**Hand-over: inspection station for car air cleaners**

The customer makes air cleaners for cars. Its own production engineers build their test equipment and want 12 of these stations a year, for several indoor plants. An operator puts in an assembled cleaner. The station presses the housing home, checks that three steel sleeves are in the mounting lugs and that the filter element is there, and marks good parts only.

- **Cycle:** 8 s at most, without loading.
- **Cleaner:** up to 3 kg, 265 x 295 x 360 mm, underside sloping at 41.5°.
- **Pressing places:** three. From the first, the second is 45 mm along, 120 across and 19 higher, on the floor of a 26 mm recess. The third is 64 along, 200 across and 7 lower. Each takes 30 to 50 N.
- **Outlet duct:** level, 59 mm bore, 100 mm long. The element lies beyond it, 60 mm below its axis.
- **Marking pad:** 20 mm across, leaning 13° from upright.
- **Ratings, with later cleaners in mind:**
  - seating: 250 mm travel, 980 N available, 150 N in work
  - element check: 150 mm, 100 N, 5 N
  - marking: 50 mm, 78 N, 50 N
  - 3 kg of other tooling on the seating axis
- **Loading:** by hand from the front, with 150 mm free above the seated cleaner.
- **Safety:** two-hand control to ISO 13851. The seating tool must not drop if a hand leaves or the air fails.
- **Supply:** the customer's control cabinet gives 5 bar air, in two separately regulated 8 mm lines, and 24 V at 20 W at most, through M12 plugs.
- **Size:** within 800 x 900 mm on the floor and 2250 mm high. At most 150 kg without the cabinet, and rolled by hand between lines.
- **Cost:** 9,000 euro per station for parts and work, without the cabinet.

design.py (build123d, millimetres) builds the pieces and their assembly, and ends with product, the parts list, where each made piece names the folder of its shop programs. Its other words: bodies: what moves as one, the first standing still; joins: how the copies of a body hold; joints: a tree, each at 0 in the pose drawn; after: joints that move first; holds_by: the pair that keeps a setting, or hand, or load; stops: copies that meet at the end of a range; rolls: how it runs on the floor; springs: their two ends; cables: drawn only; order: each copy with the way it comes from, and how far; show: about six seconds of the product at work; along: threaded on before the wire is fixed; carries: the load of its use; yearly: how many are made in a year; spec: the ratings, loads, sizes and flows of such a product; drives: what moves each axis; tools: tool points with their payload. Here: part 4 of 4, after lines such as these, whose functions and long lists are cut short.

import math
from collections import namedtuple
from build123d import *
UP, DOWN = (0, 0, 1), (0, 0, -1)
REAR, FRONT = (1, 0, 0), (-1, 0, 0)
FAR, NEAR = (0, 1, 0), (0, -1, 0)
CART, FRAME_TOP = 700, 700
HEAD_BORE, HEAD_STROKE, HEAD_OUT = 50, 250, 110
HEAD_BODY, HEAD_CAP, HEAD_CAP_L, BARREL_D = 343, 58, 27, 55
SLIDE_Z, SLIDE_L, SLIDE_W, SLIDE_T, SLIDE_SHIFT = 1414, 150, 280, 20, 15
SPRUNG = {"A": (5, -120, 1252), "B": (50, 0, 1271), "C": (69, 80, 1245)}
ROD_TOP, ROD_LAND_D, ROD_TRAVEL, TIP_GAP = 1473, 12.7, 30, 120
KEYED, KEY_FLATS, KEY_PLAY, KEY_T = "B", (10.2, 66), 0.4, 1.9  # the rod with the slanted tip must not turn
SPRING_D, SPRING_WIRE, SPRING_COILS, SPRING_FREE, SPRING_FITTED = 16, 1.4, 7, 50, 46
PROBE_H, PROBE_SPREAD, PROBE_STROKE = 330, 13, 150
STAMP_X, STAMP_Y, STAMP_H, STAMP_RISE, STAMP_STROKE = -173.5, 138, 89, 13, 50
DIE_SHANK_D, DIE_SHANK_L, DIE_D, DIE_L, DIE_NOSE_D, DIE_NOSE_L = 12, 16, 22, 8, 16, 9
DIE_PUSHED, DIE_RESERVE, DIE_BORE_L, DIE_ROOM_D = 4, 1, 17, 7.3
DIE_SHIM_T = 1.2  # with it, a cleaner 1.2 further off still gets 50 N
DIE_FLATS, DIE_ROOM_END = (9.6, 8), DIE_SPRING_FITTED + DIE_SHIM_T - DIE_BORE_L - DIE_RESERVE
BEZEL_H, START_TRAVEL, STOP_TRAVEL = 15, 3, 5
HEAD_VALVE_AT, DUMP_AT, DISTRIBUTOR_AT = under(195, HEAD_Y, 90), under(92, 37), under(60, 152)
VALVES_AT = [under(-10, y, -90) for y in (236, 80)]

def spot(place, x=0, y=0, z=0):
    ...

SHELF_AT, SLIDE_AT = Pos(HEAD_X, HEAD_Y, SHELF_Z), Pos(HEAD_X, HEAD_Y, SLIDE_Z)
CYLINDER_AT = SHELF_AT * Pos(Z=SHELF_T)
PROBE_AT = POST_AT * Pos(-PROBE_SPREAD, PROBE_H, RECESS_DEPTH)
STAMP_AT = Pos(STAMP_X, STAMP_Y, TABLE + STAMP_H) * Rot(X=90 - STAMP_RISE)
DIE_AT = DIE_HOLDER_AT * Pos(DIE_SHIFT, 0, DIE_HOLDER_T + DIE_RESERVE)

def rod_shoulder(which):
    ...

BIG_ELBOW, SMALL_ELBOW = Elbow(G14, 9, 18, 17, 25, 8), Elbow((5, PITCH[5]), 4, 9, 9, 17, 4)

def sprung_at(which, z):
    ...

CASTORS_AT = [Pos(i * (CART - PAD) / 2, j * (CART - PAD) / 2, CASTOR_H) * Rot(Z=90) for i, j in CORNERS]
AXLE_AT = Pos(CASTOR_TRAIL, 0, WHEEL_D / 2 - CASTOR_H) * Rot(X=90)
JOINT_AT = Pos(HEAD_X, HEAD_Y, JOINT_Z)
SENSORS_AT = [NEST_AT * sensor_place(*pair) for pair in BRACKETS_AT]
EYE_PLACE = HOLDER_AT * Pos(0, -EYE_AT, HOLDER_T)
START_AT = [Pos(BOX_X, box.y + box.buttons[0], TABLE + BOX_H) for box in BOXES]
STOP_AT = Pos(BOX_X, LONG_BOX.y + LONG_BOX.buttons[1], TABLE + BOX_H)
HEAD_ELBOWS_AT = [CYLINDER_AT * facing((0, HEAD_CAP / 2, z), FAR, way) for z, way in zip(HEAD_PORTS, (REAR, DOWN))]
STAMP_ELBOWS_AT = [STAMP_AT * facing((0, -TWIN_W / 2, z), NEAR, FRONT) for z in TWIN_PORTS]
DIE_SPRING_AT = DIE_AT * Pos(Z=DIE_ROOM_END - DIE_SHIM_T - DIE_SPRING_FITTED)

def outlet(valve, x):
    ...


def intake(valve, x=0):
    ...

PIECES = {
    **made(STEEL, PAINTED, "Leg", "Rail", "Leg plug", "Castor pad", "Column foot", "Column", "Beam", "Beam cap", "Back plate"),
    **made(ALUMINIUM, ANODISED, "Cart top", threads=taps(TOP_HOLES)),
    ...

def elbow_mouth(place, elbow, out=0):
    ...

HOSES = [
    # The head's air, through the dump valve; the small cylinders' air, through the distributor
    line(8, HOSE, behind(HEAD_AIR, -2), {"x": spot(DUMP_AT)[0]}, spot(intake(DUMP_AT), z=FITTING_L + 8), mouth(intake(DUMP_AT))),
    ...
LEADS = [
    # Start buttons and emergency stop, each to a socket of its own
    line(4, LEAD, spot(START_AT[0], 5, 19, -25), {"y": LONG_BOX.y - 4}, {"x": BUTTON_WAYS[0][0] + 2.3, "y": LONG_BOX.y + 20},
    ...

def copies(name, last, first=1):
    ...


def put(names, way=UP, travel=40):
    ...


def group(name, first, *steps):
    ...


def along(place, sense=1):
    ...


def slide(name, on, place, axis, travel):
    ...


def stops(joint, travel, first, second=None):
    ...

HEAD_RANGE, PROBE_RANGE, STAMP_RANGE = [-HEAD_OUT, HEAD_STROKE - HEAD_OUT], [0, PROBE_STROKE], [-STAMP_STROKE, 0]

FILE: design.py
RODS = [(n, k, tip) for n, (k, tip) in enumerate(zip(SPRUNG, ("Flat tip-1", "Slanted tip-1", "Flat tip-2")), 1)]
FOUR = range(1, 5)
CASTORS = [("Locking castor", 1), ("Castor", 1), ("Castor", 2), ("Locking castor", 2)]  # as in CASTORS_AT: the front two lock
CYLINDER_FIXED = ["Head cylinder front cap-1", "Head cylinder rear cap-1", "Head cylinder barrel-1", *copies("Tie rod", 4),
                  "Piston rod bush-1", "Piston rod seal-1"]
CYLINDER_MOVING = ["Piston-1", "Piston rod-1", *copies("Piston seal", 2), "Piston magnet-1", "Piston wear ring-1"]
WORKPIECE = [*[f"Cleaner {part}-1" for part in ("sump", "case", "element", "cover", "chamber cover", "intake duct")],
             *copies("Cleaner clip", 3), *copies("Cleaner sleeve", 3)]
SENSORS = [("Upper", "Inductive sensor-1", "Sensor guard-1"), ("Lower", "Long inductive sensor-1", "Sensor nut-4"),
           ("Front", "Inductive sensor-2", "Sensor nut-5")]
STAMP_WAY, DIE_RANGE = along(STAMP_AT), [-DIE_RESERVE, DIE_PUSHED]
RODS_PRESSED = {f"sprung rod {k}": HEAD_RANGE[1] - TIP_GAP for k in SPRUNG}

ORDER = [
    {"put": ["Castor pad-1"]},
    put("Leg-1"), put("Rail-1", NEAR, 60), put("Castor pad-2", DOWN), put("Leg-2", NEAR, 90), put("Rail-2", REAR, 60),
    put("Castor pad-3", DOWN), put("Leg-3", REAR, 90),
    put("Rail-3", FAR, 60), put("Castor pad-4", DOWN), put("Leg-4", FAR, 90), put("Rail-4", FRONT, 60),
    *[put(f"Rail-{k + 4}", way, 60) for k, way in zip(FOUR, (NEAR, REAR, FAR, FRONT))],
    put(copies("Leg plug", 4)),
    *[put([f"{kind} {part}-{n}" for part in ("plate", "fork", "wheel")], DOWN) for kind, n in CASTORS],
    put(copies("Castor screw", 16), DOWN, 14),
    group("cart top", "Cart top-1", put(copies("Standoff", 4)), put(copies("Cart top screw", 8, 5), DOWN),
          put([*copies("Cable grommet", 4, 3), *copies("Line grommet", 10, 6), "Hose grommet-1"], DOWN),
          put("Earth washer-1", DOWN), put("Earth tag-1", DOWN), put("Earth screw-1", DOWN)),
    put("@cart top", UP, 60), put(copies("Cart top screw", 4)),
    group("tooling plate", "Tooling plate-1", put(copies("Large dowel", 2) + copies("Small dowel", 4)), put(copies("Line grommet", 5))),
    put("@tooling plate"), put(copies("Tooling plate screw", 4)), put("Nest-1"), put(copies("Nest screw", 4), DOWN, 100),
    group("column", "Column foot-1", put("Column-1"), put("Beam-1"), put("Beam cap-1", REAR), put("Back plate-1", FRONT)),
    put("@column"), put(copies("Column washer", 4)), put(copies("Column screw", 4)), put("Hose grommet-2", UP, 100),
    put("Hose grommet-3", FRONT),
    group("fixed head", "Shelf-1", put(copies("Shelf dowel", 2), REAR), put(copies("Guide bush", 2), DOWN, 60),
          put(copies("Guide bush screw", 6), DOWN),
          put(CYLINDER_FIXED + CYLINDER_MOVING, UP, 200), put(copies("Cylinder bolt", 4), DOWN, 35),
          put(copies("Head check valve", 2), FAR, 15), put(copies("Head reed switch", 2), REAR, 25),
          put(copies("Reed set screw", 2), FAR, 10), put("Pilot branch-1", REAR, 15), put("Pilot branch-2", DOWN, 15),
          put(copies("Cheek", 2)), put(copies("Cheek screw", 4), DOWN)),
    put("@fixed head", FRONT), put([*copies("Back plate screw", 7), "Back plate screw-10"], REAR),
    {"put": copies("Back plate screw", 9, 8), "path": [[40, 0, 0], [0, -200, 0]]},
    put("Joint nut-1", DOWN),
    group("floating joint", ["Floating joint case-1", "Floating joint stud-1"], put("Joint nut-2", DOWN)),
    *[group(f"sprung rod {k}", f"Sprung rod {k}-1", put(f"Tip collar-{n}", DOWN), put(tip, DOWN),
            *([put("Tip pin-1", REAR)] if k == KEYED else []), put(f"Spring-{n}", UP, 220), put(f"Shim-{n}", UP, 180),
            put(f"Spacer sleeve {k}-1", UP, 180)) for n, k, tip in RODS],
    group("moving plate", "Moving plate-1", put("@floating joint"), put(copies("Rod bush", 3), DOWN),
          put(copies("Rod bush screw", 6) + copies("Key screw", 3), DOWN), put("Key plate-1", DOWN),
          *[put(f"@sprung rod {k}", DOWN, 80) for k in SPRUNG], put(copies("Rod nut", 3)), put(copies("Rod nut", 6, 4))),
    put("@moving plate", DOWN), put(copies("Guide rod", 2), UP, 280), put(copies("Guide rod screw", 2), DOWN),
    # The column is shifted until the tips stand over a good cleaner, and then dowelled
    put(copies("Large dowel", 4, 3)),
    *[step for n, ((name, sensor, front), place) in enumerate(zip(SENSORS, SENSORS_AT)) for step in (
        group(f"{name} sensor", sensor, put(f"Sensor nut-{n + 1}", along(place, -1)), put(f"{name} bracket-1", along(place), 70),
              put(front, along(place), 70)),
        put(f"@{name} sensor", FRONT if name == "Front" else NEAR, 80),
        put(copies("Bracket screw", 2 * n + 2, 2 * n + 1), FRONT if name == "Front" else NEAR, 20))],
    group("stamp", "Stamp foot-1", put("Stamp upright-1", FRONT), put(copies("Upright screw", 2), FRONT),
          put(["Stamp cylinder body-1", "Stamp cylinder rods-1"], FRONT), put(copies("Stamp cylinder screw", 3), FRONT),
          put(copies("Small flow control", 4, 3), along(STAMP_ELBOWS_AT[0]), 10), put(copies("Stamp reed switch", 2), FRONT),
          put(copies("Reed screw", 2), FRONT),
          put("Stamp holder-1", STAMP_WAY), put(copies("Stamp holder screw", 2), STAMP_WAY), put("Die spring-1", STAMP_WAY),
          put("Die shim-1", STAMP_WAY), put("Stamp die-1", STAMP_WAY), put("Die set screw-1", FRONT), put("Stamp pad-1", STAMP_WAY)),
    put("@stamp", UP, 150), put(copies("Foot screw", 6, 5)),
    group("sensor holder", "Sensor holder-1", put("Element sensor-1"), put("Element sensor nut-1", DOWN)),
    group("side probe", "Post foot-1", put("Gusset-1"), put("Post screw-6", DOWN), put("Post-1", NEAR), put(copies("Post screw", 5), NEAR),
          put("Slide bush-1", NEAR),
          put(["Side cylinder body-1", "Side cylinder rod-1"], FAR, 60), put("Nose nut-1", NEAR), put("Holder nut-1", NEAR),
          put("@sensor holder", NEAR), put("Conduit-1", FAR), {"put": ["Conduit stay-1"], "path": [[0, -6, 0], [0, 0, 40]]},
          put("Slide rod-1", FAR, 70), put(copies("Small flow control", 2), FRONT), put(copies("Side reed switch", 2), DOWN, 20),
          {"put": copies("Reed band", 2), "in_place": "wound"}, put("Conduit lug-1", FAR), put("Lug screw-1", FAR),
          put(copies("Line clip", 2), FRONT)),
    put("@side probe"), put(copies("Foot screw", 4)),
    group("long box", "Long box cover-1", put(["Start button body-1", "Start button cap-1"]), put("Start button nut-1", DOWN, 60),
          put("Start button contacts-1", DOWN, 60),
          put(["Emergency stop body-1", "Emergency stop head-1"]), put("Emergency stop nut-1", DOWN, 60),
          put("Emergency stop contacts-1", DOWN, 60)),
    group("short box", "Short box cover-1", put(["Start button body-2", "Start button cap-2"]), put("Start button nut-2", DOWN, 60),
          put("Start button contacts-2", DOWN, 60)),
    put(["Long box base-1", "Short box base-1"]), put(copies("Cable grommet", 2), UP, 70), put(copies("Box pillar", 4), UP, 70),
    put("@long box", UP, 70), put("@short box", UP, 70), put(copies("Box screw", 4)),
    *[group(f"valve {n}", name, put(supply, along(intake(valve))),
            put(copies("Silencer", 2 * n, 2 * n - 1), along(intake(valve))), put(outlets, along(outlet(valve, 0))))
      for n, name, valve, (supply, *outlets) in zip(FOUR, ("Head valve-1", *copies("Solenoid valve", 2)), (HEAD_VALVE_AT, *VALVES_AT),
                                                    (copies("Large fitting", 3), copies("Small fitting", 3), copies("Small fitting", 6, 4)))],
    group("dump valve", "Dump valve-1", put("Large fitting-4", FAR), put("Silencer-7", FAR), put("Large fitting-5", NEAR)),
    group("distributor", "Air distributor-1", put("Pressure switch-1", FRONT)),
    *[put(f"@{name}", DOWN) for name in ("valve 1", "valve 2", "valve 3", "dump valve", "distributor")],
    put(copies("Valve screw", 8) + copies("Distributor screw", 2), DOWN),
    group("far connectors", "Connector bracket-1", put([*copies("Air bulkhead", 2), "Sensor socket-1", "Start socket-1"], REAR),
          put(copies("Panel nut", 4), FRONT)),
    group("near connectors", "Connector bracket-2", put(["Sensor socket-2", "Start socket-2", "Stop socket-1", "Valve socket-1"], REAR),
          put(copies("Panel nut", 8, 5), FRONT)),
    put("@far connectors", DOWN), put("@near connectors", DOWN), put(copies("Connector bracket screw", 4), DOWN, 50),
    put(copies("Junction box", 3), DOWN), put(copies("Junction screw", 6), DOWN, 50),
    put(copies("Lead plug", 6), REAR, 10), put([*copies("Lead plug", 17, 7), "Port cap-1"], FAR, 10), put("Hand hole plug-1"),
    {"put": WORKPIECE, "path": [[0, 0, 85], [-420, 0, 0]]},
]

product = {
    "name": "Air filter assembly inspection station",
    "yearly": 12,
    "pieces": PIECES,
    "bodies": {
        "frame": ["Tooling plate-1"],
        # The floating joint swivels and shifts a little, and each spring's lower end moves with its rod
        "head": [*CYLINDER_MOVING, "Floating joint case-1", "Floating joint stud-1", *copies("Joint nut", 2), "Moving plate-1",
                 *copies("Guide rod", 2),
                 *copies("Guide rod screw", 2), *copies("Rod bush", 3), *copies("Rod bush screw", 6), *copies("Shim", 3),
                 *copies("Spring", 3), *copies("Key screw", 3), "Key plate-1",
                 *[f"Spacer sleeve {k}-1" for k in SPRUNG]],
        **{f"sprung rod {k}": [f"Sprung rod {k}-1", f"Tip collar-{n}", tip, f"Rod nut-{n}", f"Rod nut-{n + 3}",
                               *(["Tip pin-1"] if k == KEYED else [])] for n, k, tip in RODS},
        "side probe": ["Side cylinder rod-1", "Holder nut-1", "Sensor holder-1", "Slide rod-1", "Element sensor-1", "Element sensor nut-1",
                       "Conduit lug-1", "Conduit stay-1", "Conduit-1", "Lug screw-1"],
        "stamp": ["Stamp cylinder rods-1", "Stamp holder-1", *copies("Stamp holder screw", 2), "Die set screw-1", "Die spring-1"],
        "stamp die": ["Stamp die-1", "Stamp pad-1", "Die shim-1"],
        **{f"start button {n}": [f"Start button cap-{n}"] for n in (1, 2)},
        "emergency stop": ["Emergency stop head-1"],
        **{f"castor {k}": [f"{kind} fork-{n}"] for k, (kind, n) in enumerate(CASTORS, 1)},
        **{f"wheel {k}": [f"{kind} wheel-{n}"] for k, (kind, n) in enumerate(CASTORS, 1)},
    },
    "joins": [
        # Threads that have no lock nut or toothed washer are set with medium threadlocker
        # MIG welds, made in jigs and coated afterwards; they fill the flares between the tubes' round corners and their seats
        *[[f"Leg-{k}", other, "weld"] for k in FOUR for other in (f"Castor pad-{k}", f"Leg plug-{k}")],
        *[[f"Rail-{k + tier}", f"Leg-{leg}", "weld"] for k in FOUR for tier in (0, 4) for leg in (k, k % 4 + 1)],
        *[[f"Rail-{k}", f"Castor pad-{pad}", "weld"] for k in FOUR for pad in (k, k % 4 + 1)],
        ["Column-1", "Column foot-1", "weld"], ["Beam-1", "Column-1", "weld"], ["Beam cap-1", "Beam-1", "weld"],
        ["Back plate-1", "Beam-1", "weld"],
        *[[dowel, "Tooling plate-1", "press"] for dowel in copies("Large dowel", 4) + copies("Small dowel", 4)],
        *[[dowel, "Shelf-1", "press"] for dowel in copies("Shelf dowel", 2)],
        ["Slide bush-1", "Post-1", "press"], ["Tip pin-1", "Sprung rod B-1", "press"],
        ["Stamp pad-1", "Stamp die-1", "glue"], ["Conduit-1", "Conduit lug-1", "glue"], ["Conduit stay-1", "Conduit-1", "glue"],
        ["Die set screw-1", "Stamp holder-1", "glue"],  # threadlocker: it is run in to the flat, and backed off a quarter turn
        *[[clip, "Gusset-1", "glue"] for clip in copies("Line clip", 2)],
        # The stems are held by the push-in collets, and come out when the release ring is pressed
        *[[f"Pilot branch-{n}", f"Head check valve-{n}", "press"] for n in (1, 2)],
        *[[grommet, "Tooling plate-1", "press"] for grommet in copies("Cable grommet", 2) + copies("Line grommet", 5)],
        *[[grommet, "Cart top-1", "press"] for grommet in (*copies("Cable grommet", 4, 3), *copies("Line grommet", 10, 6), "Hose grommet-1")],
        ["Hose grommet-2", "Beam-1", "press"], ["Hand hole plug-1", "Beam-1", "press"], ["Hose grommet-3", "Back plate-1", "press"],
        # Each band is drawn tight by a small screw of its own
        *[[f"Reed band-{n}", other, "clamp"] for n in (1, 2) for other in ("Side cylinder body-1", f"Side reed switch-{n}")],
        ["Cleaner sump-1", "Nest-1", "rests"],
    ],
    "joints": [
        # The rods don't move first: the cleaner pushes them back over the last 20 of the head's stroke
        {**slide("head", "frame", JOINT_AT, DOWN, HEAD_RANGE), "after": RODS_PRESSED},
        slide("side probe", "frame", PROBE_AT, NEAR, PROBE_RANGE),
        slide("stamp", "frame", STAMP_AT, STAMP_WAY, STAMP_RANGE),
        {**slide("stamp die", "stamp", DIE_AT, STAMP_WAY, DIE_RANGE), "holds_by": "load", "after": {"stamp": -STAMP_STROKE}},
        *[{**slide(f"sprung rod {k}", "head", sprung_at(k, SLIDE_Z), UP, [0, ROD_TRAVEL]), "holds_by": "load"} for k in SPRUNG],
        # The return springs and the stop's latch are inside the bought buttons, and its twist to release is no joint
        *[slide(f"start button {n}", "frame", place, DOWN, [0, START_TRAVEL]) for n, place in enumerate(START_AT, 1)],
        slide("emergency stop", "frame", STOP_AT, DOWN, [0, STOP_TRAVEL]),
        *[{"name": f"castor {k}", "type": "hinge", "on": "frame", "moves": f"castor {k}", "at": spot(place), "axis": UP}
          for k, place in zip(FOUR, CASTORS_AT)],
        *[{"name": f"wheel {k}", "type": "hinge", "on": f"castor {k}", "moves": f"wheel {k}", "at": spot(place * AXLE_AT), "axis": REAR}
          for k, place in zip(FOUR, CASTORS_AT)],
    ],
    "stops": [
        *stops("head", HEAD_RANGE, ["Piston-1", "Head cylinder rear cap-1"], ["Piston-1", "Head cylinder front cap-1"]),
        *stops("side probe", PROBE_RANGE, ["Side cylinder rod-1", "Side cylinder body-1"]),
        *stops("stamp", STAMP_RANGE, ["Stamp cylinder rods-1", "Stamp cylinder body-1"]),
        *stops("stamp die", DIE_RANGE, ["Stamp die-1", "Stamp holder-1"], ["Stamp die-1", "Die set screw-1"]),
        *[stop for n, k, _ in RODS for stop in stops(f"sprung rod {k}", [0, ROD_TRAVEL], [f"Rod nut-{n}", f"Rod bush-{n}"],
                                                     [f"Sprung rod {k}-1", f"Shim-{n}"])],
        *[stop for n in (1, 2) for stop in stops(f"start button {n}", [0, START_TRAVEL],
                                                 [f"Start button cap-{n}", f"Start button body-{n}"])],
        *stops("emergency stop", [0, STOP_TRAVEL], ["Emergency stop head-1", "Emergency stop body-1"]),
    ],
    "springs": [*[{"copy": f"Spring-{n}", "from": [f"sprung rod {k}", spot(sprung_at(k, rod_shoulder(k)))],
                   "to": ["head", spot(sprung_at(k, rod_shoulder(k) + SPRING_FITTED))]} for n, k, _ in RODS],
                {"copy": "Die spring-1", "from": ["stamp", spot(DIE_SPRING_AT)], "to": ["stamp die", spot(DIE_AT, z=DIE_ROOM_END - DIE_SHIM_T)]}],
    # All castors swivel, so it rolls in any direction once the front two are unlocked; their pedals' tilt is no joint
    "rolls": {"along": NEAR, "wheels": [[f"wheel {k}", f"{kind} wheel-{n}"] for k, (kind, n) in enumerate(CASTORS, 1)]},
    # A cylinder has no peak: at 5 bar, rated is its pull on the rod side and peak its push; the flow controls set the speeds
    "drives": [
        {"joint": "head", "by": ["Head cylinder barrel-1", "Piston-1"], "rated": 825, "peak": 980, "speed": 150},
        {"joint": "side probe", "by": ["Side cylinder body-1", "Side cylinder rod-1"], "rated": 86, "peak": 100, "speed": 200},
        {"joint": "stamp", "by": ["Stamp cylinder body-1", "Stamp cylinder rods-1"], "rated": 50, "peak": 78, "speed": 100},
    ],
    # No axis lifts a workpiece: the payloads are allowances for other tooling
    "tools": [
        {"on": "Moving plate-1", "at": spot(SLIDE_AT), "payload_kg": 3},
        {"on": "Sensor holder-1", "at": spot(EYE_PLACE), "payload_kg": 0.1},
        {"on": "Stamp die-1", "at": spot(DIE_AT, z=DIE_L + DIE_NOSE_L), "payload_kg": 0.1},
    ],
    "carries": [{"on": ["Nest-1"], "newtons": 360}],  # a cleaner of up to 3 kg, and the head's whole force at its set pressure
    # The controls stand in a cabinet of their own, which is left out; its lines plug into the two connector brackets. No mains comes
    #   to the station. The cabinet holds a 24 V 2.2 A supply, the PLC, a stop relay and a two-hand relay (ISO 13851 type III C).
    #   Its door has the lockable mains switch, the reset button and a display that names a failed check. Its side has the lockable
    #   venting air valve, an upright filter-regulator with bowl and gauge, a soft-start valve, and the head's own regulator and gauge.
    # Air, 5 bar: bulkhead 2, distributor with pressure switch, two 5/2 valves, 4 mm hoses to side probe and stamp; at rest both retract.
    # Air for the head, up to 5 bar and set to 1.3 for this cleaner: bulkhead 1, dump valve, 5/3 valve, two 8 mm hoses in the column.
    #   With its 71 N of weight the head then presses with 326 N at most, and rises with 143 N; its three springs take 130 N.
    #   When either valve drops out, both hoses vent and both check valves shut: until a guide rod clamp is added, the head stands
    #   on trapped air alone, and a leak would let it creep. There is air on both sides of its piston
    #   for the next start. Their bleed buttons empty the cylinder for service, and the head then sinks on its throttle.
    # 24 V for the coils, 0.7 A at most, through the contacts of both relays in series: valve socket, junction box 3, and a two-core lead to
    #   each of five coils. The dump valve's coil hangs on the relays alone, and its spool switch lies in their feedback loop; the PLC
    #   picks among the other four. Both start buttons are held for the whole cycle, the return too: no output or reed switch can bridge them.
    # Emergency stop, two channels: stop socket to the stop relay, which cuts the coils and the soft-start valve. Air comes back
    #   only after the reset button, and slowly; the head moves again only under both hands.
    # Start buttons: a five-core lead each to the two-hand relay; their lamps, 20 mA, glow for a good part and flash for a bad one.
    # 24 V for the sensors, 0.1 A: sensor sockets to junction boxes 1 (reed switches of side probe and stamp, element sensor,
    #   pressure switch) and 2 (three sleeve sensors, the head's reed switches, spool switch). Each lead ends in a keyed M8 plug.
    # Under the cart top the lines are tied to self-adhesive mounts every 150
    "cables": HOSES + LEADS,
    # Hoses and leads are drawn in before the box covers and the hand hole's plug go on; the order has no steps for them
    "order": ORDER,
    "show": [
        {"move": {"start button 1": START_TRAVEL, "start button 2": START_TRAVEL}, "seconds": 0.2},
        {"move": {"head": HEAD_RANGE[0], "stamp": -STAMP_STROKE, "stamp die": DIE_PUSHED}, "seconds": 0.8},
        {"move": {"head": TIP_GAP}, "seconds": 1.6},
        {"move": {"head": HEAD_RANGE[1], **RODS_PRESSED}, "seconds": 0.2},
        {"move": {"side probe": PROBE_STROKE}, "seconds": 0.8},
        {"move": {"side probe": 0}, "seconds": 0.8},
        {"move": {"stamp": -DIE_PUSHED}, "seconds": 0.5},
        {"move": {"stamp": 0, "stamp die": 0}, "seconds": 0.1},
        {"move": {"stamp": -STAMP_STROKE, "stamp die": DIE_PUSHED}, "seconds": 0.5},
        {"move": {"head": TIP_GAP, **{f"sprung rod {k}": 0 for k in SPRUNG}}, "seconds": 0.2},
        {"move": {"head": HEAD_RANGE[0]}, "seconds": 1.6},
        {"move": {"start button 1": 0, "start button 2": 0}, "seconds": 0.2},
    ],
    "spec": {
        "size": [CART, 784, 2003],
        "grams": 135000,
        "volts": 24,
        "watts": 20,
        "work": [
            {"drive": "head", "by": "fluid", "out": "head", "travel": HEAD_STROKE, "newtons": 150, "rated": 980},
            {"drive": "side probe", "by": "fluid", "out": "side probe", "travel": PROBE_STROKE, "newtons": 5, "rated": 100},
            {"drive": "stamp", "by": "fluid", "out": "stamp", "travel": STAMP_STROKE, "newtons": 50, "rated": 78},
        ],
        "flows": [{"of": "air", "bar": 5, "in": elbow_mouth(elbow, BIG_ELBOW), "out": spot(CYLINDER_AT, HEAD_BORE / 3, 0, z), "bore": 3}
                  for elbow, z in zip(HEAD_ELBOWS_AT, (HEAD_CAP_L + 10, HEAD_BODY - HEAD_CAP_L - 10))],
        "loads": [{"on": "Shelf-1", "newtons": 980, "way": UP, "at": spot(SHELF_AT)}, {"in": "Head cylinder barrel-1", "bar": 5}],
    },
}
